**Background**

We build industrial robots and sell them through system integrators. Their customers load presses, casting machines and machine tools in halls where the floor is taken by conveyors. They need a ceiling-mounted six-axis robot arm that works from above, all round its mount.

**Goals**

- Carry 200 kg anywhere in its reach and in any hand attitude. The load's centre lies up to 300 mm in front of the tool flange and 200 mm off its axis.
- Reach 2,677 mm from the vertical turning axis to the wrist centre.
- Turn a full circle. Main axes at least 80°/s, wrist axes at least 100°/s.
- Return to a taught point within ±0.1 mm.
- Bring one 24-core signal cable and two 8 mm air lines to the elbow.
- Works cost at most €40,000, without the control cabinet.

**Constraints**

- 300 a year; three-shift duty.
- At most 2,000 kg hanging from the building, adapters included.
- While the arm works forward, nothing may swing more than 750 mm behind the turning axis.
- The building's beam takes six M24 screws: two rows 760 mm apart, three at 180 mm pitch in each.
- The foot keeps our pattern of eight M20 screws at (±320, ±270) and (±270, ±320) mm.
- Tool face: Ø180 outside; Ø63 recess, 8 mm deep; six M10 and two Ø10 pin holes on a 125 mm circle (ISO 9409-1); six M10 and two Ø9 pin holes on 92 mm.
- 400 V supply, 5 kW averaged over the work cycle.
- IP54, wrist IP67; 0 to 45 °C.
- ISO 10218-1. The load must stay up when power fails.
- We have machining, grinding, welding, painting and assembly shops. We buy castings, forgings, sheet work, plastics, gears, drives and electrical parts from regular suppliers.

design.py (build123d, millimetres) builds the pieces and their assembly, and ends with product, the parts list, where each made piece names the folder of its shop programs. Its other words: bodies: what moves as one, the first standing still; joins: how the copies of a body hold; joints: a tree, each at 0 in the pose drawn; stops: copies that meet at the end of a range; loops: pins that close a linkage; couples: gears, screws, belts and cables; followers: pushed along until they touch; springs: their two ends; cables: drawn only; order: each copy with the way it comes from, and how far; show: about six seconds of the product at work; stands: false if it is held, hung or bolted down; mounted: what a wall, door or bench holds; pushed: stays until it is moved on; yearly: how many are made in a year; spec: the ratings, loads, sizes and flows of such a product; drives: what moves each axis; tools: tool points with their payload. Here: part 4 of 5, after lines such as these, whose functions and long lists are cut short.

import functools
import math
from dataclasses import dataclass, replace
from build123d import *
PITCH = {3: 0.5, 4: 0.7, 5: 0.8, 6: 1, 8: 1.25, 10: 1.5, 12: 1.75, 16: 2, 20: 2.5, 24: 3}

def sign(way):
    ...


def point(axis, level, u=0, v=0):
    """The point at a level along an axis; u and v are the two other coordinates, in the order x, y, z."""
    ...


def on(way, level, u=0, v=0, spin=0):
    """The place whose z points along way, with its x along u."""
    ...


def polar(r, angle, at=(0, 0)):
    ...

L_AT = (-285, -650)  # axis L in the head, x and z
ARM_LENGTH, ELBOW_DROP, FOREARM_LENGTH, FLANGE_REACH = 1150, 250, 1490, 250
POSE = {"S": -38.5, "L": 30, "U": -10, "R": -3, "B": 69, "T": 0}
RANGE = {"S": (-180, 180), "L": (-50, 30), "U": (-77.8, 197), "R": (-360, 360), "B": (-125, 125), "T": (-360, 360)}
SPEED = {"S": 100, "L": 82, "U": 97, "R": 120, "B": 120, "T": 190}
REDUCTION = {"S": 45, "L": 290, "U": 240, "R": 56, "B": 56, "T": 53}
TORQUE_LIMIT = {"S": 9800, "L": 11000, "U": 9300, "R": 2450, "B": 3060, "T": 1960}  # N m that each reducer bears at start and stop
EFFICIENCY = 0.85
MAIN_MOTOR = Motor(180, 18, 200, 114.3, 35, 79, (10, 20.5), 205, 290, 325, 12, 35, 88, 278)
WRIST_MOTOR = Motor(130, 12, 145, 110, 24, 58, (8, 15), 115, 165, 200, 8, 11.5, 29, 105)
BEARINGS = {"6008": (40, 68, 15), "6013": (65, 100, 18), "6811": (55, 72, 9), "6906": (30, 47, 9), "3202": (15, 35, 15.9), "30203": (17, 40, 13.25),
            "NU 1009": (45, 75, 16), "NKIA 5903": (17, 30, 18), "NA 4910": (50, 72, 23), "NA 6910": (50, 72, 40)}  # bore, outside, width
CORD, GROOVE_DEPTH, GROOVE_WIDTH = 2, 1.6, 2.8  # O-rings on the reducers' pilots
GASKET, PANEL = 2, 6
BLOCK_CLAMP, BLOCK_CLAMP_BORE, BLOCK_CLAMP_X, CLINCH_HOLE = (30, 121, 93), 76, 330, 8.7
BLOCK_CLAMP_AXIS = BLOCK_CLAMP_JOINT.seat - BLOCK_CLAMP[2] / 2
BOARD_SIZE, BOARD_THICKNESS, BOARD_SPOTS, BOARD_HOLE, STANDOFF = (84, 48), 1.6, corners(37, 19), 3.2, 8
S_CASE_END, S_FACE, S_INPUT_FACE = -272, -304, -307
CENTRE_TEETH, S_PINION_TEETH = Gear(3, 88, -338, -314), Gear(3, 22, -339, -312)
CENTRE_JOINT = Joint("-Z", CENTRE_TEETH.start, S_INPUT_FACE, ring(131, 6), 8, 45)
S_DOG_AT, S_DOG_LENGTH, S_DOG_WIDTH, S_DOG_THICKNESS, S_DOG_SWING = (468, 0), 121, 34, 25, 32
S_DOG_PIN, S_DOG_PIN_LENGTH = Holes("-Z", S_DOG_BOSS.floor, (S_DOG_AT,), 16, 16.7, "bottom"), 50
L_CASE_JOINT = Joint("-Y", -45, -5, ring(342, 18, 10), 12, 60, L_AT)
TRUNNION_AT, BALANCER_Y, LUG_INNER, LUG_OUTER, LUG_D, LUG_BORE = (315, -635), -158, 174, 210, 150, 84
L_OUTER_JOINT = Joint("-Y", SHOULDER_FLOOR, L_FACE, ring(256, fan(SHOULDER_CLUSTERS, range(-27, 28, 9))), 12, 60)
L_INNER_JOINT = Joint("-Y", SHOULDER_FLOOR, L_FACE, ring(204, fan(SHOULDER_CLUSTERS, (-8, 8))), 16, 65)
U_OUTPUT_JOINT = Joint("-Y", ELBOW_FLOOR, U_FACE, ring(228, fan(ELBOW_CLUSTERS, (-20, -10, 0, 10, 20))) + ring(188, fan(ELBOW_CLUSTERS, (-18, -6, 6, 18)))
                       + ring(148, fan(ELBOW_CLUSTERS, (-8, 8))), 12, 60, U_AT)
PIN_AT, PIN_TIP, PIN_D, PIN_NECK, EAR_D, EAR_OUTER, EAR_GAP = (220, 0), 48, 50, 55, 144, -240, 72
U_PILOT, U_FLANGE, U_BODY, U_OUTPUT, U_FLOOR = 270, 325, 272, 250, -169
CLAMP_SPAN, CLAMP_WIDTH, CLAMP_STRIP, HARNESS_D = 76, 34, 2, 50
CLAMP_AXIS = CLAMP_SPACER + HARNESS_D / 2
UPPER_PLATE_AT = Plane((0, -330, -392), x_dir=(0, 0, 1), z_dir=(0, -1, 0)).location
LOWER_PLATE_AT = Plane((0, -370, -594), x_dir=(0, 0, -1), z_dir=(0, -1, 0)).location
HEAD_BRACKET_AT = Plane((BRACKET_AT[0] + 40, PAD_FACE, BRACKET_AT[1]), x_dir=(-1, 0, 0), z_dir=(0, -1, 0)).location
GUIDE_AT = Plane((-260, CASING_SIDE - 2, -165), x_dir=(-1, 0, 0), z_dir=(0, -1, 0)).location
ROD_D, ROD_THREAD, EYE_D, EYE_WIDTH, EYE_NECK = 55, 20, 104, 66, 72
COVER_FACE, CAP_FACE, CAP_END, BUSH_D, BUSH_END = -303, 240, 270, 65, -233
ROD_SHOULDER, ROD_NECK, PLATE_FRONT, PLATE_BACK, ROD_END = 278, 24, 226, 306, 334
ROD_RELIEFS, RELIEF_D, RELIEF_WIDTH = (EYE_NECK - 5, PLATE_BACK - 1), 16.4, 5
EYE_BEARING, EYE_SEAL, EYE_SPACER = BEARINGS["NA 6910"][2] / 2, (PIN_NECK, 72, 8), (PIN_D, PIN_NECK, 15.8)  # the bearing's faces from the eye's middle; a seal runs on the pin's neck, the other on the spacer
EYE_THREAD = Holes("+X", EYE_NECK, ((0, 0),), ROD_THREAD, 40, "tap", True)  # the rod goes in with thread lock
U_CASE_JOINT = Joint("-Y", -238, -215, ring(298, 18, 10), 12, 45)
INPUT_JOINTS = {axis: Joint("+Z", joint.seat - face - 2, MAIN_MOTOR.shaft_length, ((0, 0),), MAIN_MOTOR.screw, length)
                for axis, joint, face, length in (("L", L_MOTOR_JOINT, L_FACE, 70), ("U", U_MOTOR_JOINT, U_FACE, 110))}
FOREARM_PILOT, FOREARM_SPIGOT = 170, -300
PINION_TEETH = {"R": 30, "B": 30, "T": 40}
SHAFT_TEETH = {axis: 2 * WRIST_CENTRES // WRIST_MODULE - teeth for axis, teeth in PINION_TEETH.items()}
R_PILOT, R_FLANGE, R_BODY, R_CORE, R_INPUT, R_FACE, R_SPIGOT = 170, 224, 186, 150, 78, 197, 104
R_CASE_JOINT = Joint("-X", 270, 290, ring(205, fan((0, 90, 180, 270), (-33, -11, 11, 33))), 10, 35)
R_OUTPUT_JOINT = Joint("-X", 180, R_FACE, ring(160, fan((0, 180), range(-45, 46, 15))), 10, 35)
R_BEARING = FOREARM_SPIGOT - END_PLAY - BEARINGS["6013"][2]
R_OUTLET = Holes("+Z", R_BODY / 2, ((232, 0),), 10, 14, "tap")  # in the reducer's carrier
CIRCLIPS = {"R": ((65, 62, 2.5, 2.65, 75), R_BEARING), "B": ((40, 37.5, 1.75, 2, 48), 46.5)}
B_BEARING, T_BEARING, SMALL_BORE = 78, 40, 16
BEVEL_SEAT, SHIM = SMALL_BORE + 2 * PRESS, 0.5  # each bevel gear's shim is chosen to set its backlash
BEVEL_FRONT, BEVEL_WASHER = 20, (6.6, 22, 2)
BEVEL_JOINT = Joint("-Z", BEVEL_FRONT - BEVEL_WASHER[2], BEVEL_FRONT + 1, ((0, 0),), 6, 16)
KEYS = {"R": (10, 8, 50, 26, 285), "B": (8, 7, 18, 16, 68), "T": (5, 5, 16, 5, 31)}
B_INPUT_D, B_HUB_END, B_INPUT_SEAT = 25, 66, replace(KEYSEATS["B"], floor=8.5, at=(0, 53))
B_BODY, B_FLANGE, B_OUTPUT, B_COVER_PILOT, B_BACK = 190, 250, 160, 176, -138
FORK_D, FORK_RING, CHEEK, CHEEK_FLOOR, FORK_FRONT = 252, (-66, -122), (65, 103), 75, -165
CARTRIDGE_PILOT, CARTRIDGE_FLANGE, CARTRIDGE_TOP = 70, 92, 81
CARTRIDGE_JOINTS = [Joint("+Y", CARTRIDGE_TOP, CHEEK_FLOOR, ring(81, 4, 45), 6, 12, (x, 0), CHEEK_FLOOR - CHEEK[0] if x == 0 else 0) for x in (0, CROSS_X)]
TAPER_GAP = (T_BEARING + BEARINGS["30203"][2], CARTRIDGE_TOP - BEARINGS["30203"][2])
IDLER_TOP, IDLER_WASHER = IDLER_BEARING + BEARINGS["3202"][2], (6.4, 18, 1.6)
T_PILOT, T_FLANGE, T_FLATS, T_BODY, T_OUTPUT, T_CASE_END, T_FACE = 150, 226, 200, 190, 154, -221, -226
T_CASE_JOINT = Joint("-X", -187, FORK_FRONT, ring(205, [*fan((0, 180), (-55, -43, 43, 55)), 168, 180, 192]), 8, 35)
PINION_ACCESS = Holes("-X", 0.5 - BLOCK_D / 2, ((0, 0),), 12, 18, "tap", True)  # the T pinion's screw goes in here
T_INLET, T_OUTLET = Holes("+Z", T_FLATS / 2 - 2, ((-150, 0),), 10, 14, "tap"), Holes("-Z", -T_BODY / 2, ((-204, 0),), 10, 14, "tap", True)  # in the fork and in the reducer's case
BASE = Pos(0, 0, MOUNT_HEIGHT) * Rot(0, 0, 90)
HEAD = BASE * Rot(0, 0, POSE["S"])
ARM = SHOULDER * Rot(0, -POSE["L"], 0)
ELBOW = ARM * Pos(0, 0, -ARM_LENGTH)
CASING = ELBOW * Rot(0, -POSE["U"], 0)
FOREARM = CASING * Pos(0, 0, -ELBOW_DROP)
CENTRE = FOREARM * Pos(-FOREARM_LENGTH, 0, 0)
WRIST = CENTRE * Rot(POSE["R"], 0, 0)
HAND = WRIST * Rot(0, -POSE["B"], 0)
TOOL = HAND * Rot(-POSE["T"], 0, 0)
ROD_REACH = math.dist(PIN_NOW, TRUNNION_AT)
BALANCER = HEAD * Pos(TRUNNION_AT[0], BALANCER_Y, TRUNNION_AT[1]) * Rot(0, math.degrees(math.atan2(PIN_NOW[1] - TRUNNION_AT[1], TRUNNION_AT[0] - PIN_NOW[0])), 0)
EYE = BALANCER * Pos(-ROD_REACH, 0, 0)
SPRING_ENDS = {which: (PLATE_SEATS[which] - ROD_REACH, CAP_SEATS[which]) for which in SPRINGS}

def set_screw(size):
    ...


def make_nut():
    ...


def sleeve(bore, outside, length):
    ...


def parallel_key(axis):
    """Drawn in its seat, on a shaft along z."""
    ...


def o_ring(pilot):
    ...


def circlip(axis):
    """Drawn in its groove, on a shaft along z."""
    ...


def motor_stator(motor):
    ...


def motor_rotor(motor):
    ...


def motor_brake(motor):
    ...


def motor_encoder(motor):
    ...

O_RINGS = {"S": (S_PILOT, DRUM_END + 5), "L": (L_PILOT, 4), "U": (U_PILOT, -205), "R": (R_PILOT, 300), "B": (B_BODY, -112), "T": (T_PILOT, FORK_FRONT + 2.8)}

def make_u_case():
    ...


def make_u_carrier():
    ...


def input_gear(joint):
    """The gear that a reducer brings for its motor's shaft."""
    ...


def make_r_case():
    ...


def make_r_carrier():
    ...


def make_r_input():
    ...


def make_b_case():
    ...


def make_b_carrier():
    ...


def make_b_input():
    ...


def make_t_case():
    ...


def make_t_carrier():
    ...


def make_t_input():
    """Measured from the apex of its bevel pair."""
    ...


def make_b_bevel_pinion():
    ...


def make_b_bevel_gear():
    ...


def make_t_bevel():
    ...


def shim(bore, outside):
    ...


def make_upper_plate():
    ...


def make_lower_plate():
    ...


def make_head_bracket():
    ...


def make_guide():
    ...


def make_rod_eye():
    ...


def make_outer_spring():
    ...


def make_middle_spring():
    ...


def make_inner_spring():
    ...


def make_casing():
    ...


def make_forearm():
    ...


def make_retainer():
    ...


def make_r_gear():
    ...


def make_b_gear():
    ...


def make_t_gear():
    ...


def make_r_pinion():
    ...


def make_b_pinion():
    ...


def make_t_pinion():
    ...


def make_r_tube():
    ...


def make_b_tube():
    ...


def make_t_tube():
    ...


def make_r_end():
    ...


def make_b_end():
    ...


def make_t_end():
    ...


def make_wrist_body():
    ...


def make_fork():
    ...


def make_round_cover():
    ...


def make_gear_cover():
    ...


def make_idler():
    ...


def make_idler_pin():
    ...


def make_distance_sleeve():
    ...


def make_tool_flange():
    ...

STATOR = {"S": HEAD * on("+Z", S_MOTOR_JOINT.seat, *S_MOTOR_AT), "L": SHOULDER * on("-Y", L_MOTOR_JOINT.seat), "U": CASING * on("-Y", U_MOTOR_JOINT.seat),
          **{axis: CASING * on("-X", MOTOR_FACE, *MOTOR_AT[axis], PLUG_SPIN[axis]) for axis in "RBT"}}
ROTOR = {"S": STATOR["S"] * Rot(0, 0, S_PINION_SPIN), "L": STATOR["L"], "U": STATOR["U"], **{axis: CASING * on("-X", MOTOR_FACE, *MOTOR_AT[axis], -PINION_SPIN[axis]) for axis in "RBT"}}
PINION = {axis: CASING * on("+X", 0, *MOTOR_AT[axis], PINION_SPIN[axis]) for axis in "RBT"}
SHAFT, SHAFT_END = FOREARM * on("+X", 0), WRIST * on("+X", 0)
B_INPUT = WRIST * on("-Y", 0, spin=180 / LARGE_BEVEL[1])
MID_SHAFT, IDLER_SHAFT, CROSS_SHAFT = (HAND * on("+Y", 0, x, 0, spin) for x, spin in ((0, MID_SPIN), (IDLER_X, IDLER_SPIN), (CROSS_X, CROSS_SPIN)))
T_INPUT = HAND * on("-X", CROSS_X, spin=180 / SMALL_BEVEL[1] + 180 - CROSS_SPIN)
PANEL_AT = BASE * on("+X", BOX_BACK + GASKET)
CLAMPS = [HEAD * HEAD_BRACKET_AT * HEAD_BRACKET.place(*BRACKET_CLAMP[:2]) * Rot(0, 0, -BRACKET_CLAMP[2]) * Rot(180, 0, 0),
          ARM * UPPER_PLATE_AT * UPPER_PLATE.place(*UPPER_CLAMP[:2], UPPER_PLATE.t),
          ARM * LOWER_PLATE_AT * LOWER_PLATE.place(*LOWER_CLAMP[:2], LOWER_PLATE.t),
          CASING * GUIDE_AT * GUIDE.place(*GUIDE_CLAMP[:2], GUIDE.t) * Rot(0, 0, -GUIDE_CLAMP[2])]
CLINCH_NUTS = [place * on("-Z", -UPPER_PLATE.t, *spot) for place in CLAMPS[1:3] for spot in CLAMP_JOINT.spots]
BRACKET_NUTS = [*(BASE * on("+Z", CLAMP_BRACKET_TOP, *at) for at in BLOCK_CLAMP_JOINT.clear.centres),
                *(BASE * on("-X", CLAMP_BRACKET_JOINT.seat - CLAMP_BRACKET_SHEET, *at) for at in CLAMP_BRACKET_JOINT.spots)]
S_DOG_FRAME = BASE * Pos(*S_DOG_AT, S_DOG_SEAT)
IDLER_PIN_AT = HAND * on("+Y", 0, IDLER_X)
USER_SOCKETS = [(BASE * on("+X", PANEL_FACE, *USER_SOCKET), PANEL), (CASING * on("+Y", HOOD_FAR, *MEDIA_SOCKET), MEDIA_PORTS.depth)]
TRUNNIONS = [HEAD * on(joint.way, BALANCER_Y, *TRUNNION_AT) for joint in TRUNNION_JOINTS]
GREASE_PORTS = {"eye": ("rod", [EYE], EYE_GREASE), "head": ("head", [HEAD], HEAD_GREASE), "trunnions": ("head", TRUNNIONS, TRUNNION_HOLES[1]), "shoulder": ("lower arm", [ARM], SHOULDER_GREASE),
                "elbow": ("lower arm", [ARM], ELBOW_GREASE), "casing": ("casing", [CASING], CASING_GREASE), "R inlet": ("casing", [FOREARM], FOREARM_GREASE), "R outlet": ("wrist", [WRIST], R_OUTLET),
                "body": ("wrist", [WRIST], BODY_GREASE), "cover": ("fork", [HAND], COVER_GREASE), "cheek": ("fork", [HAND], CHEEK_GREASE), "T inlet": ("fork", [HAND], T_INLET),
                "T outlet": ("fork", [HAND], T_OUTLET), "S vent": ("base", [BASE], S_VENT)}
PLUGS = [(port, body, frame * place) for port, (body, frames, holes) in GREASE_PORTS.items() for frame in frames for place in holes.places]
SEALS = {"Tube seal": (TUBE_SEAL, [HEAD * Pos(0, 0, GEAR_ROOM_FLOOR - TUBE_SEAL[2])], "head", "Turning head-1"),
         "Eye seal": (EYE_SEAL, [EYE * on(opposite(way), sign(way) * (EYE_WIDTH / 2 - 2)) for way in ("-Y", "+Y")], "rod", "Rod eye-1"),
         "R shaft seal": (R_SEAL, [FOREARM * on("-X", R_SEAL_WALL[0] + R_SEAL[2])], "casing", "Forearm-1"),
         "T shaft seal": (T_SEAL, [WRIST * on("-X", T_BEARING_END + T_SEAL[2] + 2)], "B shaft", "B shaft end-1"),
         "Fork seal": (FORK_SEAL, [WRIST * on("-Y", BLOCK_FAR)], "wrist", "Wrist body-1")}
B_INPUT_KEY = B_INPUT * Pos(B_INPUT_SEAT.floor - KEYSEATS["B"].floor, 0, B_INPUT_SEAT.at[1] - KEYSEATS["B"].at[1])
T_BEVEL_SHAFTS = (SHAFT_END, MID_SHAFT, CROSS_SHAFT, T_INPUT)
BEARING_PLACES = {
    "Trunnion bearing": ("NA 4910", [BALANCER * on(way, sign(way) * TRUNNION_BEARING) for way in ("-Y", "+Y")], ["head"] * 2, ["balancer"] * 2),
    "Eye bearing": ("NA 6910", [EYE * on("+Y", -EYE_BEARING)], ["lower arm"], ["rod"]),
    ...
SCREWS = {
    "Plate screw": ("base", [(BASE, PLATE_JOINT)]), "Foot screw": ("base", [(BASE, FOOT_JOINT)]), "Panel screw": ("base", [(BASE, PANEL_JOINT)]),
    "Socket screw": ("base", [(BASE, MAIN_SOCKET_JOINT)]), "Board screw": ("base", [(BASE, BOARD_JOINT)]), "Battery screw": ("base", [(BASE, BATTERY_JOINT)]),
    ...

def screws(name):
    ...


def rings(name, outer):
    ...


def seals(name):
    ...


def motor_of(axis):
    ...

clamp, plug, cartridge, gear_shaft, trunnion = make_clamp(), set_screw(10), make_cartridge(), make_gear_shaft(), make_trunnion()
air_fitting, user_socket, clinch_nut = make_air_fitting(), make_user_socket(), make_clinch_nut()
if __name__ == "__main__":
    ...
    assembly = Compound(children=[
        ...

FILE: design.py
        EYE * on("+X", PLATE_BACK) * make_nut(),  # Rod nut-1
        EYE * make_rod_eye(),  # Rod eye-1
        *seals("Eye seal"),  # Eye seal
        EYE * on("+Y", EYE_BEARING) * sleeve(*EYE_SPACER),  # Eye spacer-1
        BALANCER * on("+X", SPRING_ENDS["outer"][0]) * make_outer_spring(),  # Outer spring-1
        BALANCER * on("+X", SPRING_ENDS["middle"][0]) * make_middle_spring(),  # Middle spring-1
        BALANCER * on("+X", SPRING_ENDS["inner"][0]) * make_inner_spring(),  # Inner spring-1
        HEAD * HEAD_BRACKET_AT * make_head_bracket(),  # Harness bracket-1
        ARM * UPPER_PLATE_AT * make_upper_plate(),  # Upper harness plate-1
        ARM * LOWER_PLATE_AT * make_lower_plate(),  # Lower harness plate-1
        CASING * GUIDE_AT * make_guide(),  # Harness guide-1
        *[place * clamp for place in CLAMPS],  # Harness clamp
        *[place * clinch_nut for place in CLINCH_NUTS + BRACKET_NUTS],  # Clinch nut
        CASING * make_u_case(),  # U reducer case-1
        ELBOW * make_u_carrier(),  # U reducer carrier-1
        ROTOR["U"] * input_gear(INPUT_JOINTS["U"]),  # U reducer input-1
        CASING * on("+Y", O_RINGS["U"][1]) * o_ring(U_PILOT),  # U O-ring-1
        CASING * make_casing(),  # Elbow casing-1
        *[STATOR[axis] * motor_stator(WRIST_MOTOR) for axis in "RBT"],  # Wrist motor stator
        *[ROTOR[axis] * motor_rotor(WRIST_MOTOR) for axis in "RBT"],  # Wrist motor rotor
        *[STATOR[axis] * motor_brake(WRIST_MOTOR) for axis in "RBT"],  # Wrist motor brake
        *[STATOR[axis] * motor_encoder(WRIST_MOTOR) for axis in "RBT"],  # Wrist motor encoder
        PINION["R"] * make_r_pinion(),  # R pinion-1
        PINION["B"] * make_b_pinion(),  # B pinion-1
        PINION["T"] * make_t_pinion(),  # T pinion-1
        FOREARM * make_forearm(),  # Forearm-1
        FOREARM * on("+X", FOREARM_SPIGOT) * make_retainer(),  # Bearing retainer-1
        SHAFT * circlip("R"),  # R circlip-1
        SHAFT_END * circlip("B"),  # B circlip-1
        *seals("R shaft seal"),  # R shaft seal
        *seals("T shaft seal"),  # T shaft seal
        SHAFT * make_r_gear(),  # R shaft gear-1
        SHAFT * make_b_gear(),  # B shaft gear-1
        SHAFT * make_t_gear(),  # T shaft gear-1
        SHAFT * make_r_tube(),  # R shaft tube-1
        SHAFT * make_b_tube(),  # B shaft tube-1
        SHAFT * make_t_tube(),  # T shaft tube-1
        SHAFT_END * make_r_end(),  # R shaft end-1
        SHAFT_END * make_b_end(),  # B shaft end-1
        SHAFT_END * make_t_end(),  # T shaft end-1
        SHAFT_END * parallel_key("R"),  # R key-1
        *[place * parallel_key("B") for place in (SHAFT_END, B_INPUT_KEY)],  # B key
        *[place * parallel_key("T") for place in T_BEVEL_SHAFTS],  # T key
        *[SHAFT_END * Pos(0, 0, z) * shim(40, 50) for z in (B_BEARING - SHIM, CIRCLIPS["B"][1])],  # B pinion shim
        B_INPUT * Pos(0, 0, B_HUB_END - SHIM) * shim(B_INPUT_D, 35),  # B gear shim-1
        *[place * Pos(0, 0, T_BEARING - SHIM) * shim(SMALL_BORE, 22) for place in T_BEVEL_SHAFTS],  # T shim
        SHAFT_END * make_distance_sleeve(),  # Distance sleeve-1
        CENTRE * make_r_case(),  # R reducer case-1
        WRIST * make_r_carrier(),  # R reducer carrier-1
        SHAFT_END * make_r_input(),  # R reducer input-1
        CENTRE * on("+X", O_RINGS["R"][1]) * o_ring(R_PILOT),  # R O-ring-1
        WRIST * make_wrist_body(),  # Wrist body-1
        *seals("Fork seal"),  # Fork seal
        WRIST * PINION_ACCESS.places[0] * set_screw(PINION_ACCESS.d),  # Access plug-1
        *[place * Pos(0, 0, BEVEL_JOINT.head) * sleeve(*BEVEL_WASHER) for place in T_BEVEL_SHAFTS[:3]],  # Bevel washer
        SHAFT_END * make_b_bevel_pinion(),  # B bevel pinion-1
        B_INPUT * make_b_bevel_gear(),  # B bevel gear-1
        *[place * make_t_bevel() for place in (SHAFT_END, CROSS_SHAFT)],  # T bevel pinion
        *[place * make_t_bevel() for place in (MID_SHAFT, T_INPUT)],  # T bevel gear
        HAND * make_b_case(),  # B reducer case-1
        WRIST * make_b_carrier(),  # B reducer carrier-1
        B_INPUT * make_b_input(),  # B reducer input-1
        HAND * on("+Y", O_RINGS["B"][1]) * o_ring(B_BODY),  # B O-ring-1
        HAND * make_fork(),  # Wrist fork-1
        HAND * on("+Y", 0) * make_round_cover(),  # Round cover-1
        HAND * make_gear_cover(),  # Gear cover-1
        *[HAND * on("+Y", 0, *joint.at) * cartridge for joint in CARTRIDGE_JOINTS],  # Bearing cartridge
        *[place * gear_shaft for place in (MID_SHAFT, CROSS_SHAFT)],  # Gear shaft
        *[place * Pos(0, 0, TAPER_GAP[0]) * sleeve(17.1, 23, TAPER_GAP[1] - TAPER_GAP[0]) for place in (MID_SHAFT, CROSS_SHAFT)],  # Distance ring
        IDLER_SHAFT * make_idler(),  # Idler gear-1
        IDLER_PIN_AT * make_idler_pin(),  # Idler pin-1
        IDLER_PIN_AT * Pos(0, 0, IDLER_TOP) * sleeve(*IDLER_WASHER),  # Idler washer-1
        HAND * make_t_case(),  # T reducer case-1
        TOOL * make_t_carrier(),  # T reducer carrier-1
        T_INPUT * make_t_input(),  # T reducer input-1
        HAND * on("+X", O_RINGS["T"][1]) * o_ring(T_PILOT),  # T O-ring-1
        TOOL * on("+X", 0) * make_tool_flange(),  # Tool flange-1
        *[place * plug for *_, place in PLUGS],  # Grease plug
        *rings("Trunnion bearing", False),  # Trunnion bearing inner ring
        *rings("Trunnion bearing", True),  # Trunnion bearing outer ring
        *rings("Eye bearing", False),  # Eye bearing inner ring
        *rings("Eye bearing", True),  # Eye bearing outer ring
        *rings("R shaft bearing", False),  # R shaft bearing inner ring
        *rings("R shaft bearing", True),  # R shaft bearing outer ring
        *rings("B rear bearing", False),  # B rear bearing inner ring
        *rings("B rear bearing", True),  # B rear bearing outer ring
        *rings("T rear bearing", False),  # T rear bearing inner ring
        *rings("T rear bearing", True),  # T rear bearing outer ring
        *rings("B front bearing", False),  # B front bearing inner ring
        *rings("B front bearing", True),  # B front bearing outer ring
        *rings("T front bearing", False),  # T front bearing inner ring
        *rings("T front bearing", True),  # T front bearing outer ring
        *rings("Fork bearing", False),  # Fork bearing inner ring
        *rings("Fork bearing", True),  # Fork bearing outer ring
        *rings("Gear shaft bearing", False),  # Gear shaft bearing inner ring
        *rings("Gear shaft bearing", True),  # Gear shaft bearing outer ring
        *rings("Idler bearing", False),  # Idler bearing inner ring
        *rings("Idler bearing", True),  # Idler bearing outer ring
        *screws("Plate screw"),  # Plate screw
        *screws("Foot screw"),  # Foot screw
        *screws("Panel screw"),  # Panel screw, thread lock
        *screws("Socket screw"),  # Socket screw
        *screws("Board screw"),  # Board screw, thread lock
        *screws("Battery screw"),  # Battery screw
        *screws("Block clamp screw"),  # Block clamp screw
        *screws("Blank cover screw"),  # Blank cover screw, thread lock
        *screws("Earth screw"),  # Earth screw, thread lock
        *screws("Clamp bracket screw"),  # Clamp bracket screw, thread lock
        *screws("S stop screw"),  # S stop screw
        *screws("S pinion screw"),  # S pinion screw, thread lock
        *screws("L input screw"),  # L input screw, thread lock
        *screws("U input screw"),  # U input screw, thread lock
        *screws("Wrist pinion screw"),  # Wrist pinion screw, thread lock
        *screws("Retainer screw"),  # Retainer screw, thread lock
        *screws("Bevel screw"),  # Bevel screw, thread lock
        *screws("Idler foot screw"),  # Idler foot screw, thread lock
        *screws("S case screw"),  # S case screw
        *screws("S output screw"),  # S output screw
        *screws("Centre gear screw"),  # Centre gear screw
        *screws("S motor screw"),  # S motor screw
        *screws("L case screw"),  # L case screw
        *screws("L motor screw"),  # L motor screw
        *screws("Trunnion screw"),  # Trunnion screw
        *screws("Bracket screw"),  # Bracket screw, thread lock
        *screws("Buffer screw"),  # Buffer screw
        *screws("Rear stop screw"),  # Rear stop screw
        *screws("Elbow stop screw"),  # Elbow stop screw
        *screws("Shoulder screw"),  # Shoulder screw
        *screws("Shoulder bolt"),  # Shoulder bolt
        *screws("Elbow screw"),  # Elbow screw
        *screws("Rod pin screw"),  # Rod pin screw
        *screws("Harness plate screw"),  # Harness plate screw, thread lock
        *screws("Front cover screw"),  # Front cover screw
        *screws("End cap screw"),  # End cap screw
        *screws("Lid screw"),  # Lid screw, thread lock
        *screws("U case screw"),  # U case screw
        *screws("U motor screw"),  # U motor screw, thread lock
        *screws("Guide screw"),  # Guide screw, thread lock
        *screws("Wrist motor screw"),  # Wrist motor screw
        *screws("Forearm screw"),  # Forearm screw
        *screws("R case screw"),  # R case screw
        *screws("R output screw"),  # R output screw
        *screws("B output screw"),  # B output screw
        *screws("Round cover screw"),  # Round cover screw
        *screws("Cartridge screw"),  # Cartridge screw, thread lock
        *screws("Gear cover screw"),  # Gear cover screw
        *screws("Idler screw"),  # Idler screw, thread lock
        *screws("T case screw"),  # T case screw
        *screws("Flange screw"),  # Flange screw
        *screws("Head clamp screw"),  # Head clamp screw, thread lock
        *screws("Arm clamp screw"),  # Arm clamp screw, thread lock
        *screws("Guide clamp screw"),  # Guide clamp screw, thread lock
    ])


# ================================================================ the product
def at(frame, *p):
    return [round(v, 3) for v in (frame * Pos(*p)).position]


def towards(frame, way):
    """A direction of a frame, given by name or as a vector."""
    return [round(v, 6) for v in (frame * Pos(*(point(way, sign(way)) if isinstance(way, str) else way))).position - frame.position]


def numbered(name, *numbers):
    return [f"{name}-{n}" for n in numbers]


def one(*names):
    return [f"{name}-1" for name in names]


def screw_piece(name):
    """Thread lock holds the screws that clamp a gasket, less than their diameter or a turning gear, and seals the holes that run into a grease room or the connector box."""
    _, joint = SCREWS[name][1][0]
    locked = ("Panel", "Clamp bracket", "S pinion", "L input", "U input", "U motor", "Wrist pinion", "Retainer", "Bevel", "Cartridge", "Idler foot")
    return name + ", thread lock" * (joint.grip < joint.size or name.removesuffix(" screw") in locked)


def screw_copies(name, joint=None):
    counts = [len(j.spots) for _, j in SCREWS[name][1]]
    first, last = (0, sum(counts)) if joint is None else (sum(counts[:joint]), sum(counts[:joint + 1]))
    return numbered(screw_piece(name), *range(first + 1, last + 1))


def motor_part(axis, part):
    return f"{'Main' if axis in 'SLU' else 'Wrist'} motor {part}-{'SLURBT'.index(axis) % 3 + 1}"


def motor_case(axis):
    return [motor_part(axis, part) for part in ("stator", "brake", "encoder")]


def reducer(axis, *parts):
    return [f"{axis} reducer {part}-1" for part in parts or ("case", "carrier", "input")]


def made(material, finish, *names):
    return {name: {"folder": name.lower().replace(" ", "_"), "material": material, "finish": finish} for name in names}


def bought(name, finish, grams, material="steel", **more):
    return {"bought": name, "finish": finish, "material": material, "grams": grams, **more}


def threads(*sets):
    return [{"male": False, "d": holes.d, "pitch": PITCH[holes.d], "from": at(place, 0, 0, 0), "to": at(place, 0, 0, -holes.depth)} for holes in sets for place in holes.places]


BLUE, BLACK, STEEL, IRON, ALLOY, GEAR_STEEL, SHEET = "#0b5cc4 paint", "black paint", "steel", "ductile iron", "aluminium A356", "case-hardening steel 16MnCr5", "mild steel S235"
PAINTED_SCREWS = ("S case screw", "Trunnion screw", "Shoulder screw", "Shoulder bolt", "Elbow screw", "Rod pin screw", "Front cover screw", "End cap screw", "Lid screw", "U case screw",
                  "Forearm screw", "R case screw", "R output screw", "Round cover screw", "Gear cover screw", "T case screw")
MOTOR_NAMES = {"Main": "AC servo motor 5.5 kW 400 V, 35 N m, 21 A, 4000 rpm at most, with oil seal, 24 V brake 72 N m and absolute encoder",
               "Wrist": "AC servo motor 1.8 kW 400 V, 11.5 N m, 8.4 A, 3000 rpm at most, with oil seal, 24 V brake 20 N m and absolute encoder"}
MOTOR_GRAMS = {"Main": {"stator": 17500, "rotor": 7500, "brake": 5500, "encoder": 600}, "Wrist": {"stator": 5600, "rotor": 2400, "brake": 2200, "encoder": 400}}
# Each reducer, which its supplier builds to the robot maker's sizes: its kind, the grams of case, carrier and input, and the tapped holes of carrier and input
REDUCERS = {
    "S": ("hollow cycloidal reducer with main bearings and seals", 38000, 72000, 5000, [], [CENTRE_JOINT.tapped]),
    "L": ("cycloidal reducer with main bearings, seal and input gear", 18000, 46000, 1200, [L_OUTER_JOINT.tapped, L_INNER_JOINT.tapped], []),
    "U": ("cycloidal reducer with main bearings, seal and input gear", 11000, 32000, 1100, [U_OUTPUT_JOINT.centred.tapped], []),
    "R": ("hollow cycloidal reducer with main bearings and seals", 6500, 12000, 1100, [R_OUTPUT_JOINT.tapped, R_OUTLET], []),
    "B": ("cycloidal reducer with main bearings, seal and input shaft", 6000, 9500, 700, [], []),
    "T": ("cycloidal reducer with main bearings, seal and input shaft", 5000, 6500, 300, [], [])}
# A bearing that is pressed on both rings is bought with the clearance that its fits use up
BEARING_NAMES = {"6008": "sealed deep groove ball bearing 6008", "6013": "sealed deep groove ball bearing 6013 C4", "6811": "deep groove ball bearing 6811 C3",
                 "6906": "sealed deep groove ball bearing 6906 C4", "3202": "double row angular contact ball bearing 3202 C3", "30203": "taper roller bearing 30203",
                 "NU 1009": "cylindrical roller bearing NU 1009 C3", "NKIA 5903": "needle roller and angular contact ball bearing NKIA 5903",
                 "NA 4910": "needle roller bearing NA 4910 RS, sealed on one side", "NA 6910": "needle roller bearing NA 6910"}
B_BEVELS, T_BEVELS = "zerol bevel gear pair, module 3, 28 teeth, case hardened and ground", "zerol bevel gear pair, module 2.5, 20 teeth, case hardened and ground"

pieces = {
    **made(SHEET, BLUE, "Ceiling plate", "Mounting plate", "Connector plate", "Blank cover", "Balancer lid", "S stop cover"),
    **made(SHEET, "zinc steel", "Clamp bracket"),
    **made(SHEET, STEEL, "Bearing retainer"),
    **made("structural steel S355", BLUE, "S stop dog"),
    **made(SHEET, BLACK, "Upper harness plate", "Lower harness plate"),
    **made("structural steel S355", BLACK, "Harness bracket", "Harness guide"),
    **made(IRON, BLUE, "Base", "Turning head", "Lower arm", "Balancer case", "Balancer front cover", "Balancer end cap", "Rod eye", "Wrist body", "Wrist fork"),
    **made(IRON, "blackened steel", "Spring plate"),
    **made(ALLOY, BLUE, "Elbow casing", "Forearm", "Round cover", "Gear cover"),  # the foundry delivers them heat treated to T6
    **made(GEAR_STEEL, STEEL, "Centre gear", "S pinion", "R pinion", "B pinion", "T pinion", "R shaft gear", "B shaft gear", "T shaft gear", "Gear shaft", "Idler gear"),
    **made("structural steel S355", STEEL, "Cable tube", "R shaft tube", "B shaft tube", "T shaft tube", "R shaft end", "B shaft end", "T shaft end", "Distance sleeve"),
    **made("alloy steel 42CrMo4", BLUE, "Trunnion", "Rod pin"),
    **made("alloy steel 42CrMo4", "chrome", "Balancer rod"),
    **made("steel C45", STEEL, "Bearing cartridge", "Idler pin"),
    **made("steel C45", "#a8892c steel", "Tool flange"),
    **made("phosphor bronze", "bronze", "Guide bush"),
    **made("spring steel", "blackened steel", "Outer spring", "Middle spring", "Inner spring"),
    **made("rubber NBR", "black rubber", "Panel gasket"),
    **made("FR4", "green", "Battery board"),
    "Diamond pin": bought("diamond locating pin 20x50, hardened and ground", STEEL, 105), "Clinch nut": {"bought": "CLINCH M6"}, "Access plug": {"bought": "ISO4026 M12x12", "finish": BLUE},
    "S stop pin": {"bought": f"ISO2338 {S_DOG_PIN.d}x{S_DOG_PIN_LENGTH}"}, "S stop buffer": bought("polyurethane buffer pad 50x25x10, 90 Shore A", "dark grey plastic", 15, "TPU"),
    "Slot seal": bought("self-adhesive closed-cell EPDM foam strip 170x20x12", "black rubber", 6, "foam"),
    "Thrust washer": bought("sintered bronze thrust washer 60x82x2", "bronze", 36, "phosphor bronze"), "Eye spacer": bought("seal wear ring 50x55, hardened, its length ground to suit the clevis", STEEL, 51),
    "Distance ring": bought("distance ring 17x23x14.5, ground to suit", STEEL, 21), "Bevel washer": bought("washer ISO 7094, 6.6x22x2", STEEL, 5),
    **{f"{axis} circlip": bought(f"circlip DIN 471 {shaft}x{thickness}", "blackened steel", round(0.006 * (outside ** 2 - groove ** 2) * thickness), "spring steel", flexible=True)
       for axis, ((shaft, groove, thickness, _, outside), _) in CIRCLIPS.items()},
    **{name: bought(f"radial lip seal {d}x{outside}x{width}", "black rubber", math.ceil(0.0012 * (outside ** 2 - d ** 2) * width), "rubber NBR") for name, ((d, outside, width), *_) in SEALS.items()},
    "Cable clamp": bought("block clamp DIN 3015-1 size 7, with rubber insert, for a 76 mm bundle", "aluminium", 480, "aluminium"),
    "Base dowel": {"bought": "ISO2338 20x50"}, "Zero pin": {"bought": "ISO2338 12x40", "finish": BLUE}, "Foot washer": {"bought": "ISO7089 M20"}, "Rod nut": {"bought": "ISO7040 M20"},
    "Standoff": {"bought": f"STANDOFF M3x{STANDOFF + PANEL}"}, "Grease plug": {"bought": "ISO4026 M10x10", "finish": BLUE},
    "Main socket": bought("heavy-duty rectangular connector, keyed, 6 modules: five of 4 poles 40 A 830 V for the motors, one of 42 poles for brakes and encoders; leading earth", "grey paint", 650, "aluminium"),
    "User socket": bought("round 24-pin panel socket M24, keyed", "zinc steel", 90, "aluminium", threads=[{"male": True, "d": 24, "pitch": 1.5, "from": [0, 0, 0], "to": [0, 0, -28]}]),
    "Socket nut": bought("lock nut M24x1.5", "zinc steel", 20, threads=[{"male": False, "d": 24, "pitch": 1.5, "from": [0, 0, 0], "to": [0, 0, 5]}]),
    "Air fitting": bought("bulkhead air fitting M16 for 8 mm hose", "brass", 55, "brass", threads=[{"male": True, "d": 16, "pitch": 1.5, "from": [0, 0, 0], "to": [0, 0, -28]}]),
    "Fitting nut": bought("lock nut M16x1.5", "brass", 9, "brass", threads=[{"male": False, "d": 16, "pitch": 1.5, "from": [0, 0, 0], "to": [0, 0, 5]}]),
    "Blanking plug": bought("blanking plug M16x1.5 with sealing ring", "brass", 35, "brass", threads=[{"male": True, "d": 16, "pitch": 1.5, "from": [0, 0, 0], "to": [0, 0, -PANEL - 7]}]),
    "Earth lug": bought("toothed ring terminal M6, crimped, for 6 mm2", "zinc steel", 4, "copper"),
    "Encoder battery": bought("encoder backup pack, primary 3.6 V 5 Ah, with fuse, lugs and keyed plug", "black plastic", 55, "ABS"),
    "Shoulder buffer": bought("polyurethane buffer block 120x70x32 with steel bushes", "dark grey plastic", 380, "TPU"),
    "Rear stop": bought("steel stop block 90x36x72 with polyurethane faces", "dark grey plastic", 1450),
    "Elbow stop": bought("steel stop block 60x42x64 with polyurethane faces", "dark grey plastic", 980),
    "Idler washer": bought("large washer ISO 7093-1, 6.4x18x1.6", "zinc steel", 3),
    "B pinion shim": bought("shim ring DIN 988 40x50x0.5", STEEL, 3), "B gear shim": bought("shim ring DIN 988 25x35x0.5", STEEL, 2), "T shim": bought("shim ring DIN 988 16x22x0.5", STEEL, 1),
    "Harness clamp": bought("spacer saddle clamp with rubber cradle for 50 mm conduit", "zinc steel", 140),
    **{f"{axis} O-ring": {"bought": f"ORING {pilot - 2 * GROOVE_DEPTH:g}x{CORD}", "material": "rubber NBR"} for axis, (pilot, _) in O_RINGS.items()},
    **{f"{axis} key": bought(f"parallel key DIN 6885 A {w}x{h}x{length}", STEEL, round(0.0074 * w * h * length)) for axis, (w, h, length, *_) in KEYS.items()},
    "B bevel pinion": bought(B_BEVELS, STEEL, 650), "B bevel gear": bought(B_BEVELS, STEEL, 550), "T bevel pinion": bought(T_BEVELS, STEEL, 150), "T bevel gear": bought(T_BEVELS, STEEL, 150),
    **{f"{size} motor {part}": bought(MOTOR_NAMES[size], STEEL if part == "rotor" else BLACK, grams, **({"threads": threads(motor.end_thread)} if part == "rotor" else {}))
       for (size, parts), motor in zip(MOTOR_GRAMS.items(), (MAIN_MOTOR, WRIST_MOTOR)) for part, grams in parts.items()},
    **{f"{axis} reducer {part}": bought(f"{name}, {REDUCTION[axis]}:1, {TORQUE_LIMIT[axis]} N m at most", STEEL if part == "input" else BLUE, grams, **({"threads": threads(*tapped)} if tapped else {}))
       for axis, (name, *data) in REDUCERS.items() for part, grams, tapped in zip(("case", "carrier", "input"), data, ([], *data[3:]))},
    **{f"{name} {side} ring": bought(f"{BEARING_NAMES[size]}, {d}x{outside}x{width}", STEEL, round(0.0023 * (outside ** 2 - d ** 2) * width))
       for name, (size, *_) in BEARING_PLACES.items() for d, outside, width in [BEARINGS[size]] for side in ("inner", "outer")},
    **{screw_piece(name): {"bought": f"ISO4762 M{joints[0][1].size}x{joints[0][1].length}", "finish": BLUE if name in PAINTED_SCREWS else "zinc steel"} for name, (_, joints) in SCREWS.items()}}
pieces["Balancer rod"]["threads"] = [{"male": True, "d": ROD_THREAD, "pitch": PITCH[ROD_THREAD], "from": [0, 0, a], "to": [0, 0, b]} for a, b in ((EYE_NECK - 28, ROD_RELIEFS[0]), (ROD_RELIEFS[1] + RELIEF_WIDTH, ROD_END))]
pieces["Rod eye"]["threads"] = threads(EYE_THREAD)
pieces["T reducer case"]["threads"] = threads(T_OUTLET)

bodies = {
    "base": one("Base"),
    "head": [*one("Turning head", "S reducer carrier", "Zero pin", "Shoulder buffer", "Rear stop", "L reducer case", "L O-ring", "Harness bracket", "Harness clamp"), *numbered("Trunnion", 1, 2),
             *numbered("Thrust washer", 1, 2), *motor_case("S"), *motor_case("L")],
    "lower arm": [*one("Lower arm", "L reducer carrier", "U reducer carrier", "Rod pin", "Eye spacer", "Elbow stop", "Upper harness plate", "Lower harness plate"), *numbered("Harness clamp", 2, 3),
                  *numbered("Clinch nut", 1, 2, 3, 4)],
    "casing": [*one("Elbow casing", "U reducer case", "U O-ring", "Harness guide", "Forearm", "Bearing retainer", "R reducer case", "R O-ring"), "Harness clamp-4", "User socket-2", "Socket nut-2",
               *numbered("Air fitting", 3, 4), *numbered("Fitting nut", 3, 4), *(copy for axis in "URBT" for copy in motor_case(axis))],
    "wrist": one("Wrist body", "R reducer carrier", "B reducer carrier", "Distance sleeve", "Access plug"),
    "fork": [*one("Wrist fork", "B reducer case", "B O-ring", "Round cover", "Gear cover", "Idler pin", "Idler washer", "T reducer case", "T O-ring"), *numbered("Bearing cartridge", 1, 2)],
    "flange": one("Tool flange", "T reducer carrier"),
    "balancer": one("Balancer case", "Balancer front cover", "Balancer end cap", "Balancer lid", "Guide bush", "Outer spring", "Middle spring", "Inner spring"),
    "rod": one("Balancer rod", "Spring plate", "Rod nut", "Rod eye"),
    "S input": one("S reducer input", "Centre gear"),
    "S stop dog": one("S stop dog"),
    **{f"{axis} motor": [motor_part(axis, "rotor"), f"{axis} reducer input-1" if axis in "LU" else f"{axis} pinion-1"] for axis in "SLURBT"},
    "R shaft": one("R shaft gear", "R shaft tube", "R shaft end", "R circlip", "R key", "R reducer input"),
    "B shaft": [*one("B shaft gear", "B shaft tube", "B shaft end", "B key", "B bevel pinion", "B circlip"), *numbered("B pinion shim", 1, 2)],
    "T shaft": one("T shaft gear", "T shaft tube", "T shaft end", "T key", "T shim", "T bevel pinion", "Bevel washer"),
    "B input": [*one("B reducer input", "B gear shim", "B bevel gear"), "B key-2"],
    "T mid gear": ["Gear shaft-1", "Distance ring-1", "T key-2", "T shim-2", "T bevel gear-1", "Bevel washer-2"],
    "T idler": one("Idler gear"),
    "T cross gear": ["Gear shaft-2", "Distance ring-2", "T key-3", "T shim-3", "T bevel pinion-2", "Bevel washer-3"],
    "T input": ["T reducer input-1", "T key-4", "T shim-4", "T bevel gear-2"]}
# Each sheet that carries a harness clamp, with its clinch nuts
CLAMP_CARRIERS = {"Harness bracket-1": [], "Upper harness plate-1": numbered("Clinch nut", 1, 2), "Lower harness plate-1": numbered("Clinch nut", 3, 4), "Harness guide-1": []}
BRACKET_NUT_COPIES = numbered("Clinch nut", *range(len(CLINCH_NUTS) + 1, len(CLINCH_NUTS + BRACKET_NUTS) + 1))
for n, (_, body, _) in enumerate(PLUGS, 1):
    bodies[body].append(f"Grease plug-{n}")
for name, (_, places, body, _) in SEALS.items():
    bodies[body] += numbered(name, *range(1, len(places) + 1))
for name, (carriers, fixings) in SCREWS.items():
    for n, body in enumerate([carriers] * len(fixings) if isinstance(carriers, str) else carriers):
        bodies[body] += screw_copies(name, n)
for name, (_, _, inner, outer) in BEARING_PLACES.items():
    for side, carriers in (("inner", inner), ("outer", outer)):
        for n, body in enumerate(carriers, 1):
            bodies[body].append(f"{name} {side} ring-{n}")

# Each bearing's copies, with the shaft and the housing that they are pressed to; None where the ring has a sliding fit
BEARING_FITS = {
    "Trunnion bearing": [("Trunnion-1", None), ("Trunnion-2", None)], "Eye bearing": [(None, "Rod eye-1")],
    "R shaft bearing": [("R shaft gear-1", "Forearm-1")], "B rear bearing": [("B shaft gear-1", "R shaft gear-1")], "T rear bearing": [("T shaft gear-1", "B shaft gear-1")],
    "B front bearing": [("B shaft end-1", None)], "T front bearing": [("T shaft end-1", "B shaft end-1")], "Fork bearing": [(None, "Wrist body-1")],
    "Gear shaft bearing": [(f"Gear shaft-{n}", f"Bearing cartridge-{n}") for n in (1, 1, 2, 2)], "Idler bearing": [("Idler pin-1", "Idler gear-1")]}
joins = [
    *([f"{name} {side} ring-{n}", mate, "press"] for name, fits in BEARING_FITS.items() for n, mates in enumerate(fits, 1) for side, mate in zip(("inner", "outer"), mates) if mate),
    *([f"{name}-{n + 1}", housing, "press"] for name, (_, places, _, housing) in SEALS.items() for n in range(len(places))),
    ["R circlip-1", "R shaft gear-1", "snap"], ["B circlip-1", "B shaft end-1", "snap"],
    *([copy, "Base-1", "glue"] for name in ("Slot seal", "S stop buffer") for copy in numbered(name, 1, 2)),
    *([f"{axis} shaft tube-1", f"{axis} shaft {end}-1", "weld"] for axis in "RBT" for end in ("gear", "end")),  # TIG, all round
    *([*one(a, b), "press"] for a, b in (("Cable tube", "Base"), ("S stop pin", "Base"), ("Zero pin", "Turning head"), ("Guide bush", "Balancer front cover"), ("B bevel gear", "B reducer input"))),
    ["T bevel gear-1", "Gear shaft-1", "press"], ["T bevel pinion-2", "Gear shaft-2", "press"], ["T bevel gear-2", "T reducer input-1", "press"],
    *([copy, "Mounting plate-1", "press"] for copy in one("Base dowel", "Diamond pin")),
    *([nut, sheet, "press"] for sheet, nuts in (*CLAMP_CARRIERS.items(), ("Clamp bracket-1", BRACKET_NUT_COPIES)) for nut in nuts),
    *([copy, "Connector plate-1", "press"] for copy in numbered("Standoff", 1, 2, 3, 4))]


def hinge(name, parent, child, frame, way, *where):
    joint = {"name": name, "type": "hinge", "on": parent, "moves": child, "at": at(frame, *(where or (0, 0, 0))), "axis": towards(frame, way)}
    return {**joint, "range": [round(end - POSE[name], 1) for end in RANGE[name]]} if name in RANGE else joint


def rod_reach(angle):
    return math.dist(polar(PIN_AT[0], angle, L_AT), TRUNNION_AT)


# S, L, U and B have hard stops behind the controller's limits
joints = [
    hinge("S", "base", "head", HEAD, "+Z", 0, 0, S_CASE_END), hinge("L", "head", "lower arm", ARM, "-Y", 0, L_CASE_JOINT.head, 0), hinge("U", "lower arm", "casing", CASING, "-Y", 0, U_CASE_JOINT.seat, 0),
    hinge("R", "casing", "wrist", WRIST, "+X", R_CASE_JOINT.head, 0, 0), hinge("B", "wrist", "fork", HAND, "-Y"), hinge("T", "fork", "flange", TOOL, "-X", T_CASE_JOINT.head, 0, 0),
    {**hinge("S stop dog", "base", "S stop dog", S_DOG_FRAME, "+Z", 0, 0, S_DOG_THICKNESS / 2), "range": [-S_DOG_SWING, S_DOG_SWING]},
    hinge("balancer swing", "head", "balancer", BALANCER, "-Y"),
    {"name": "balancer stroke", "type": "slide", "on": "balancer", "moves": "rod", "at": at(BALANCER, COVER_FACE, 0, 0), "axis": towards(BALANCER, "-X"),
     "range": [round(rod_reach(0) - ROD_REACH - 0.5, 1), round(rod_reach(RANGE["L"][0]) - ROD_REACH + 0.5, 1)]},
    hinge("S input", "head", "S input", HEAD, "+Z", 0, 0, S_CASE_END),
    *(hinge(f"{axis} motor", "head" if axis in "SL" else "casing", f"{axis} motor", ROTOR[axis], "+Z" if axis in "SLU" else "-Z") for axis in "SLURBT"),
    *(hinge(f"{axis} shaft", "casing", f"{axis} shaft", FOREARM, "+X", x, 0, 0) for axis, x in zip("RBT", (R_BEARING, B_BEARING - FOREARM_LENGTH, T_BEARING - FOREARM_LENGTH))),
    hinge("B input", "wrist", "B input", B_INPUT, "+Z", 0, 0, -FORK_RING[1]), hinge("T input", "fork", "T input", T_INPUT, "+Z", 0, 0, CARTRIDGE_TOP),
    *(hinge(name, "fork", name, frame, "+Z", 0, 0, CARTRIDGE_TOP) for name, frame in (("T mid gear", MID_SHAFT), ("T idler", IDLER_SHAFT), ("T cross gear", CROSS_SHAFT)))]


def couple(follows, drive, ratio, follower, driver, unit=False):
    return {"follows": follows, "drive": drive, "ratio": ratio, "between": [follower, driver], **({"unit": True} if unit else {})}


SPUR = {"S": CENTRE_TEETH.teeth / S_PINION_TEETH.teeth, **{axis: SHAFT_TEETH[axis] / PINION_TEETH[axis] for axis in "RBT"}}
couples = [
    *(couple(follows, axis, REDUCTION[axis], *reducer(axis, "input", "case" if axis == "B" else "carrier"), True) for axis, follows in zip("SLURBT", ("S input", "L motor", "U motor", "R shaft", "B input", "T input"))),
    couple("S motor", "S input", -SPUR["S"], "S pinion-1", "Centre gear-1"),
    *(couple(f"{axis} motor", f"{axis} shaft", -SPUR[axis], f"{axis} pinion-1", f"{axis} shaft gear-1") for axis in "RBT"),
    couple("B shaft", "B input", -1, "B bevel pinion-1", "B bevel gear-1"), couple("T cross gear", "T input", -1, "T bevel pinion-2", "T bevel gear-2"),
    couple("T idler", "T cross gear", -1, "Idler gear-1", "Gear shaft-2"), couple("T mid gear", "T idler", -1, "Gear shaft-1", "Idler gear-1"),
    couple("T shaft", "T mid gear", -1, "T bevel pinion-1", "T bevel gear-1")]
RATIO = {axis: REDUCTION[axis] * SPUR.get(axis, 1) for axis in "SLURBT"}
# With the balancer, and the load's centre 600 from axis B, axis L holds 7300 N m at most and axis U 6100
drives = [{"joint": axis, "by": [motor_part(axis, "stator"), motor_part(axis, "rotor")], "rated": round(motor_of(axis).rated * RATIO[axis] * EFFICIENCY, -1),
           "peak": min(round(motor_of(axis).peak * RATIO[axis] * EFFICIENCY, -2), TORQUE_LIMIT[axis]), "speed": SPEED[axis], "brake": True, **({"with": {"B": "R", "T": "B"}[axis]} if axis in "BT" else {})} for axis in "SLURBT"]


# ---------------------------------------------------------------- order of assembly
def put(copies, frame=None, way=None, travel=100):
    copies = [copies] if isinstance(copies, str) else copies
    return {"put": copies, **({"from": towards(frame, way), "travel": travel} if frame is not None else {})}


def group(name, *steps):
    return {"group": name, "steps": list(steps)}


def drive_in(name, joint=0):
    frame, fixing = SCREWS[name][1][joint or 0]
    return put(screw_copies(name, joint), frame, fixing.way, fixing.length + 5)


def slip_in(name, aside=0):
    """Screws that are brought in from the side, in front of their holes; aside: how much farther from the middle plane they come."""
    frame, fixing = SCREWS[name][1][0]
    back = point(fixing.way, sign(fixing.way) * (fixing.length + 2))
    return [{"put": [copy], "path": [towards(frame, back), towards(frame, point(fixing.way, 0, 0.8 * u, 0.8 * v + math.copysign(aside, v)))]} for copy, (u, v) in zip(screw_copies(name), fixing.spots)]


def bearing(name, n=1):
    return [f"{name} inner ring-{n}", f"{name} outer ring-{n}"]


def fit_motor(axis, screw_name, joint=0):
    rotor, gear, *_ = bodies[f"{axis} motor"]
    end_screw = {"S": "S pinion screw", "L": "L input screw", "U": "U input screw"}.get(axis, "Wrist pinion screw")
    return [group(f"{axis} servo", put([*motor_case(axis), rotor]), put(gear, ROTOR[axis], "+Z", 90), drive_in(end_screw, joint)),
            put(f"@{axis} servo", STATOR[axis], "-Z", 150), drive_in(screw_name, joint)]


def sealed_reducer(axis, frame, way, *parts):
    return [put(reducer(axis, *parts)), {**put(f"{axis} O-ring-1", frame, way, 60), "in_place": "opened"}]


def long_shaft(axis, *steps):
    return group(f"{axis} long shaft", put(f"{axis} shaft tube-1"), put(f"{axis} shaft gear-1", FOREARM, "+X", 50), put(f"{axis} shaft end-1", FOREARM, "-X", 50), *steps)


def along_shaft(copies):
    return put(copies, FOREARM, "-X", 1250)


def trunnion_group(n):
    frame = TRUNNIONS[n - 1]
    return [group(f"trunnion {n}", put(f"Trunnion-{n}"), put(f"Thrust washer-{n}", frame, "-Z", 30), put(bearing("Trunnion bearing", n), frame, "-Z", 30)),
            put(f"@trunnion {n}", frame, "+Z", 70), drive_in("Trunnion screw", n - 1)]


def shim_and_key(shim_copy, key, shaft, travel=30):
    return [put(shim_copy, shaft, "-Z", travel), {"put": [key], "path": [towards(shaft, (9, 0, 0)), towards(shaft, (0, 0, -travel))]}]


def gear_cartridge(n, shaft):
    return [group(f"cartridge {n}", put(f"Bearing cartridge-{n}"), put(bearing("Gear shaft bearing", 2 * n), shaft, "+Z", 20), put(f"Gear shaft-{n}", shaft, "+Z", 70),
                  put(f"Distance ring-{n}", shaft, "-Z", 50), put(bearing("Gear shaft bearing", 2 * n - 1), shaft, "-Z", 40), *shim_and_key(f"T shim-{n + 1}", f"T key-{n + 1}", shaft),
                  put("T bevel gear-1" if n == 1 else "T bevel pinion-2", shaft, "-Z", 30), put(f"Bevel washer-{n + 1}", shaft, "-Z", 10), drive_in("Bevel screw", n)),
            put(f"@cartridge {n}", shaft, "+Z"), drive_in("Cartridge screw", n - 1)]


def fittings(sockets, ports, place, plugged=()):
    return [put([*numbered("User socket", *sockets), *numbered("Air fitting", *ports), *one("Blanking plug") * len(plugged)], place, "+Z", 40),
            {"put": [*numbered("Socket nut", *sockets), *numbered("Fitting nut", *ports, *plugged)], "path": [towards(place, (0, 0, -40)), towards(place, (300, 0, 0))]}]


def clamp_carrier(n):
    """A sheet with the clamp that is screwed to it."""
    sheet, nuts = list(CLAMP_CARRIERS.items())[n]
    name, joint = (("Head clamp screw", 0), ("Arm clamp screw", 0), ("Arm clamp screw", 1), ("Guide clamp screw", 0))[n]
    return group(f"carrier {n + 1}", put(sheet), *[put(nuts, CLAMPS[n], "-Z", 8)] * bool(nuts), put(f"Harness clamp-{n + 1}", CLAMPS[n], "+Z", 20), drive_in(name, joint))


def plugs_in(*ports):
    return [put(f"Grease plug-{n}", place, "+Z", 15) for n, (port, _, place) in enumerate(PLUGS, 1) if port in ports]


def into_wrist(copy, back):
    return {"put": [copy], "path": [towards(WRIST, (-back, 0, 0)), towards(WRIST, (0, -130, 0))]}


# On the line the robot is built upright and turned over, and the balancer is closed in a press and pinned with its rod out, at L = -54.5, before the buffer goes on;
order = [
    put("Ceiling plate-1"), put("Mounting plate-1", BASE, "-Z"), drive_in("Plate screw"), put(one("Base dowel", "Diamond pin"), BASE, "-Z", 40),
    group("base", put("Base-1"), put("Cable tube-1", BASE, "+Z", 380), put(numbered("Slot seal", 1, 2), BASE, "+Z", 20), put("S stop pin-1", BASE, "-Z", 60),
          put(numbered("S stop buffer", 1, 2), BASE, "-Z", 40), put("S stop dog-1", BASE, "-Z", 50), put("S stop cover-1", BASE, "-Z", 20), drive_in("S stop screw")),
    put("@base", BASE, "-Z"), put(numbered("Foot washer", *range(1, 9)), BASE, "-Z", 20), drive_in("Foot screw"),
    group("S reducer", *sealed_reducer("S", HEAD, "+Z"), put("Centre gear-1", HEAD, "-Z", 30), drive_in("Centre gear screw")),
    group("head", put("Turning head-1"), put("Tube seal-1", HEAD, "+Z"), put("Zero pin-1", HEAD, "+Z", 40), *plugs_in("head"), put("@S reducer", HEAD, "+Z"), drive_in("S output screw")),
    put("@head", HEAD, "-Z", 250), *slip_in("S case screw", 150), *fit_motor("S", "S motor screw"),
    group("L reducer", *sealed_reducer("L", HEAD, "+Y", "case", "carrier")), put("@L reducer", HEAD, "-Y"), drive_in("L case screw"), *fit_motor("L", "L motor screw"),
    put("Rear stop-1", HEAD, "-Y", 30), drive_in("Rear stop screw"),
    put("Lower arm-1", ARM, "-Y", 60), drive_in("Shoulder screw"), drive_in("Shoulder bolt"), put("Elbow stop-1", ARM, "+Y", 50), drive_in("Elbow stop screw"),
    group("rod", put("Balancer rod-1"), put("Spring plate-1", EYE, "+X"), put("Rod nut-1", EYE, "+X", 40)),
    group("front cover", put("Balancer front cover-1"), put("Guide bush-1", BALANCER, "-X", 80)),
    group("eye", put("Rod eye-1"), put(bearing("Eye bearing"), EYE, "-Y", 60), put("Eye seal-1", EYE, "-Y", 20), put("Eye seal-2", EYE, "+Y", 20), put("Eye spacer-1", EYE, "+Y", 20), *plugs_in("eye")),
    group("balancer", put("Balancer case-1"), put("@front cover", BALANCER, "-X", 70), drive_in("Front cover screw"), put("@rod", BALANCER, "+X", 650), put("@eye", BALANCER, "-X", 40),
          *(put(f"{which} spring-1", BALANCER, "+X", 450) for which in ("Inner", "Middle", "Outer")), put("Balancer end cap-1", BALANCER, "+X", 40), drive_in("End cap screw"),
          put("Balancer lid-1", BALANCER, "+X", 20), drive_in("Lid screw")),
    put("@balancer", BALANCER, "+X", 650), *trunnion_group(1), *trunnion_group(2),
    put("Rod pin-1", ARM, "-Y", 170), drive_in("Rod pin screw"), put("Shoulder buffer-1", HEAD, "-X", 30), drive_in("Buffer screw"),
    long_shaft("R", along_shaft("Bearing retainer-1"), along_shaft(bearing("R shaft bearing")), {**along_shaft("R circlip-1"), "in_place": "opened"}),
    long_shaft("B", along_shaft(bearing("B rear bearing"))), long_shaft("T", along_shaft(bearing("T rear bearing"))),
    group("R reducer", *sealed_reducer("R", FOREARM, "+X")),
    group("B reducer", *sealed_reducer("B", HAND, "+Y"), *shim_and_key("B gear shim-1", "B key-2", B_INPUT), put("B bevel gear-1", HAND, "+Y", 40)),
    group("T reducer", *sealed_reducer("T", HAND, "+X"), *shim_and_key("T shim-4", "T key-4", T_INPUT), put("T bevel gear-2", HAND, "+X", 30),  # on an anvil in the carrier's bore
          put("Tool flange-1", HAND, "-X", 20), drive_in("Flange screw")),
    group("idler", put("Idler gear-1"), put(bearing("Idler bearing"), HAND, "+Y", 20)),
    group("wrist body", put("Wrist body-1"), put(bearing("Fork bearing"), WRIST, "-Y", 130), put("Fork seal-1", WRIST, "+Y", 15), *plugs_in("body")),
    group("forearm", put("Forearm-1"), put("R shaft seal-1", FOREARM, "-X", 110), put("@R long shaft", FOREARM, "+X", 1000), drive_in("Retainer screw"), put("R key-1", SHAFT_END, "+X", 12),
          put("@B long shaft", FOREARM, "+X", 1250), put("@T long shaft", FOREARM, "+X", 1300), put("@R reducer", FOREARM, "-X", 330), drive_in("R case screw"),
          put("Distance sleeve-1", FOREARM, "-X", 200), put(bearing("B front bearing"), FOREARM, "-X"), put("T shaft seal-1", FOREARM, "-X", 50), put(bearing("T front bearing"), FOREARM, "-X", 45),
          *shim_and_key("B pinion shim-1", "B key-1", SHAFT_END, 65), *shim_and_key("T shim-1", "T key-1", SHAFT_END), put("@wrist body", FOREARM, "-X", 200), *slip_in("R output screw"),
          into_wrist("B bevel pinion-1", 58.5), into_wrist("B pinion shim-2", 30), {**into_wrist("B circlip-1", 30), "in_place": "opened"},
          into_wrist("T bevel pinion-1", 25), into_wrist("Bevel washer-1", 5), put(screw_copies("Bevel screw", 0), WRIST, "-X", 110), put("Access plug-1", WRIST, "-X", 15),
          put("Wrist fork-1", HAND, "-X", 250), put("@B reducer", HAND, "-Y", 120), *gear_cartridge(1, MID_SHAFT), drive_in("B output screw"), put("Round cover-1", HAND, "-Y", 30),
          drive_in("Round cover screw"), *gear_cartridge(2, CROSS_SHAFT), put("Idler pin-1", HAND, "+Y", 50), drive_in("Idler foot screw"), put("@idler", HAND, "+Y", 30),
          put("Idler washer-1", HAND, "+Y", 10), drive_in("Idler screw"), put("Gear cover-1", HAND, "+Y", 20), drive_in("Gear cover screw"), put("@T reducer", HAND, "-X", 60), drive_in("T case screw")),
    group("U reducer", *sealed_reducer("U", CASING, "+Y", "case", "carrier")),
    group("elbow", put("Elbow casing-1"), put("@U reducer", CASING, "-Y"), drive_in("U case screw"), *fittings([2], [3, 4], USER_SOCKETS[1][0]), put("@forearm", CASING, "-X", 120), *slip_in("Forearm screw"),
          *(step for n, axis in enumerate("RBT") for step in fit_motor(axis, "Wrist motor screw", n)), *fit_motor("U", "U motor screw")),
    put("@elbow", CASING, "+Y", 80), drive_in("Elbow screw"),
    *plugs_in(*(port for port in GREASE_PORTS if port not in ("head", "eye", "body"))),
    *(clamp_carrier(n) for n in range(len(CLAMPS))), put("@carrier 1", HEAD, "-Y", 80), drive_in("Bracket screw"),
    put("@carrier 2", ARM, "-Y", 30), put("@carrier 3", ARM, "-Y", 30), drive_in("Harness plate screw", None), put("@carrier 4", CASING, "-Y", 60), drive_in("Guide screw"),
    group("cable grip", put("Clamp bracket-1"), *(put(nut, place, "+Z", 8) for nut, place in zip(BRACKET_NUT_COPIES, BRACKET_NUTS)), put("Cable clamp-1", BASE, "-Z", 30), drive_in("Block clamp screw")),
    group("panel", put("Connector plate-1"), put(numbered("Standoff", 1, 2, 3, 4), BASE, "+X", 15), put("Main socket-1", BASE, "+X", 40), drive_in("Socket screw"), *fittings([1], [1, 2], PANEL_AT, [5]),
          put("Blank cover-1", BASE, "+X", 20), drive_in("Blank cover screw"),
          put("Battery board-1", BASE, "-X", 20), drive_in("Board screw"), put("Encoder battery-1", BASE, "-X", 20), drive_in("Battery screw"),
          put("@cable grip", BASE, "-X", 30), drive_in("Clamp bracket screw")),
    put("Earth lug-1", BASE, "+X", 20), drive_in("Earth screw"), put("Panel gasket-1", BASE, "+X", 20), put("@panel", BASE, "+X", 200), drive_in("Panel screw")]

# ---------------------------------------------------------------- cables
# Supply: the cabinet, which is left out, holds the amplifiers and the two-channel stop circuit; a stop cuts motor power and the brake rail, and the brakes close.
#   motor rail    3 x 400 V from one amplifier for each axis; S, L, U: 21 A rated, 39 A at the reducers' peak torque, 4 x 6 mm2; R, B, T: 8.4 A rated, 19 A peak, 4 x 2.5 mm2.
#                 Bundled at 45 C these leads bear 22 A and 13 A for good. The 18 phases take 40 A contacts in five of the main socket's modules, and brakes and encoders 36 poles of the sixth
#   brake rail    24 V from the cabinet's brake outputs, 1 A each, on a pair in each motor's power cable
#   encoder rail  5 V, 0.2 A each, with a serial pair, on one shielded cable from the main socket to each encoder
#   backup rail   3.6 V, under 1 mA, from the encoder battery through the battery board, and by one two-core lead each into the six encoder cables
#   earth         6 mm2 from the main socket to the base, and a core in each power cable to its motor's frame
#   user lines    one 24-core cable and two air hoses from the connector plate to the elbow casing, and an empty tube for a fieldbus cable from the base to the head
# The sleeve, and each lead in it, bends on three times its diameter or more
def way_points(body, frame, *points):
    return [(body, (frame * Pos(*p)).position, None) for p in points]


def straight(body, frame, start, end):
    """A stretch that a clamp or a plug holds straight."""
    (_, a, _), (_, b, _) = way_points(body, frame, start, end)
    return [(body, p, (b - a).normalized()) for p in (a, b)]


def in_clamp(body, n, way=1, past=0):
    return straight(body, CLAMPS[n], *((way * x, 0, CLAMP_AXIS) for x in (-CLAMP_WIDTH / 2 - past, CLAMP_WIDTH / 2 + past)))


def faired(route):
    """The route with a direction at each point, as an elastic rod takes it between the places that hold it."""
    legs = [b - a for (_, a, _), (_, b, _) in zip(route, route[1:])]
    ways = [held or leg.normalized() for (_, _, held), leg in zip(route, [*legs, legs[-1]])]
    for _ in range(8):
        pulls = [(3 * a.normalized() - before) / a.length + (3 * b.normalized() - after) / b.length for a, b, before, after in zip(legs, legs[1:], ways, ways[2:])]
        ways[1:-1] = [held or pull.normalized() for (_, _, held), pull in zip(route[1:], pulls)]
    return [(body, p, way) for (body, p, _), way in zip(route, ways)]


def cable(d, finish, route):
    return {"d": d, "finish": finish, "through": [[body, [round(v, 1) for v in p], [round(v, 3) for v in way]] for body, p, way in faired(route)]}


def beside(route, across, up):
    """A route that runs beside another, as a strand in a bundle."""
    side, out = Vector(towards(BASE, "+Y")), []
    for body, p, way in faired(route):
        side = (side - way * side.dot(way)).normalized()
        out.append((body, p + side * across + way.cross(side) * up, way))
    return out


IN_BASE = [*straight("base", BASE, *((BLOCK_CLAMP_X + side * BLOCK_CLAMP[0] / 2, 0, BLOCK_CLAMP_AXIS) for side in (1, -1))),
           *way_points("base", BASE, (235, 0, -61), (140, 0, -61), (47, 0, -77), (0, 0, -170)), *way_points("head", HEAD, (0, 0, -303))]
# The sleeve crosses axes L and U, with the slack for their whole ranges between its clamps, and ends in the guide's clamp
SLEEVE = [*way_points("head", HEAD, (-25, -101, -406), (-23, -172, -394), (-44, -296, -365), (-103, -377, -386)), *in_clamp("head", 0), *way_points("head", HEAD, (-256, -420, -514), (-285, -452, -593)),
          *way_points("lower arm", ARM, (-11, -470, -32), (-29, -447, -164)), *in_clamp("lower arm", 1, -1), *way_points("lower arm", ARM, (-23, -418, -470), (-26, -428, -634)), *in_clamp("lower arm", 2),
          *way_points("lower arm", ARM, (75, -458, -1001), (71, -473, -1074)), *way_points("casing", CASING, (6, -481, -12)), *in_clamp("casing", 3, -1)]
# Behind the guide the leads run on as a tied bundle, into the casing's hood
BEHIND_GUIDE = way_points("casing", CASING, (-251, -385, -201), (-260, -318, -178), (-241, -240, -189), (-220, -166, -154), (-223, -81, -89))
TRUNK = IN_BASE + way_points("head", HEAD, (-10, -35, -388)) + SLEEVE + BEHIND_GUIDE
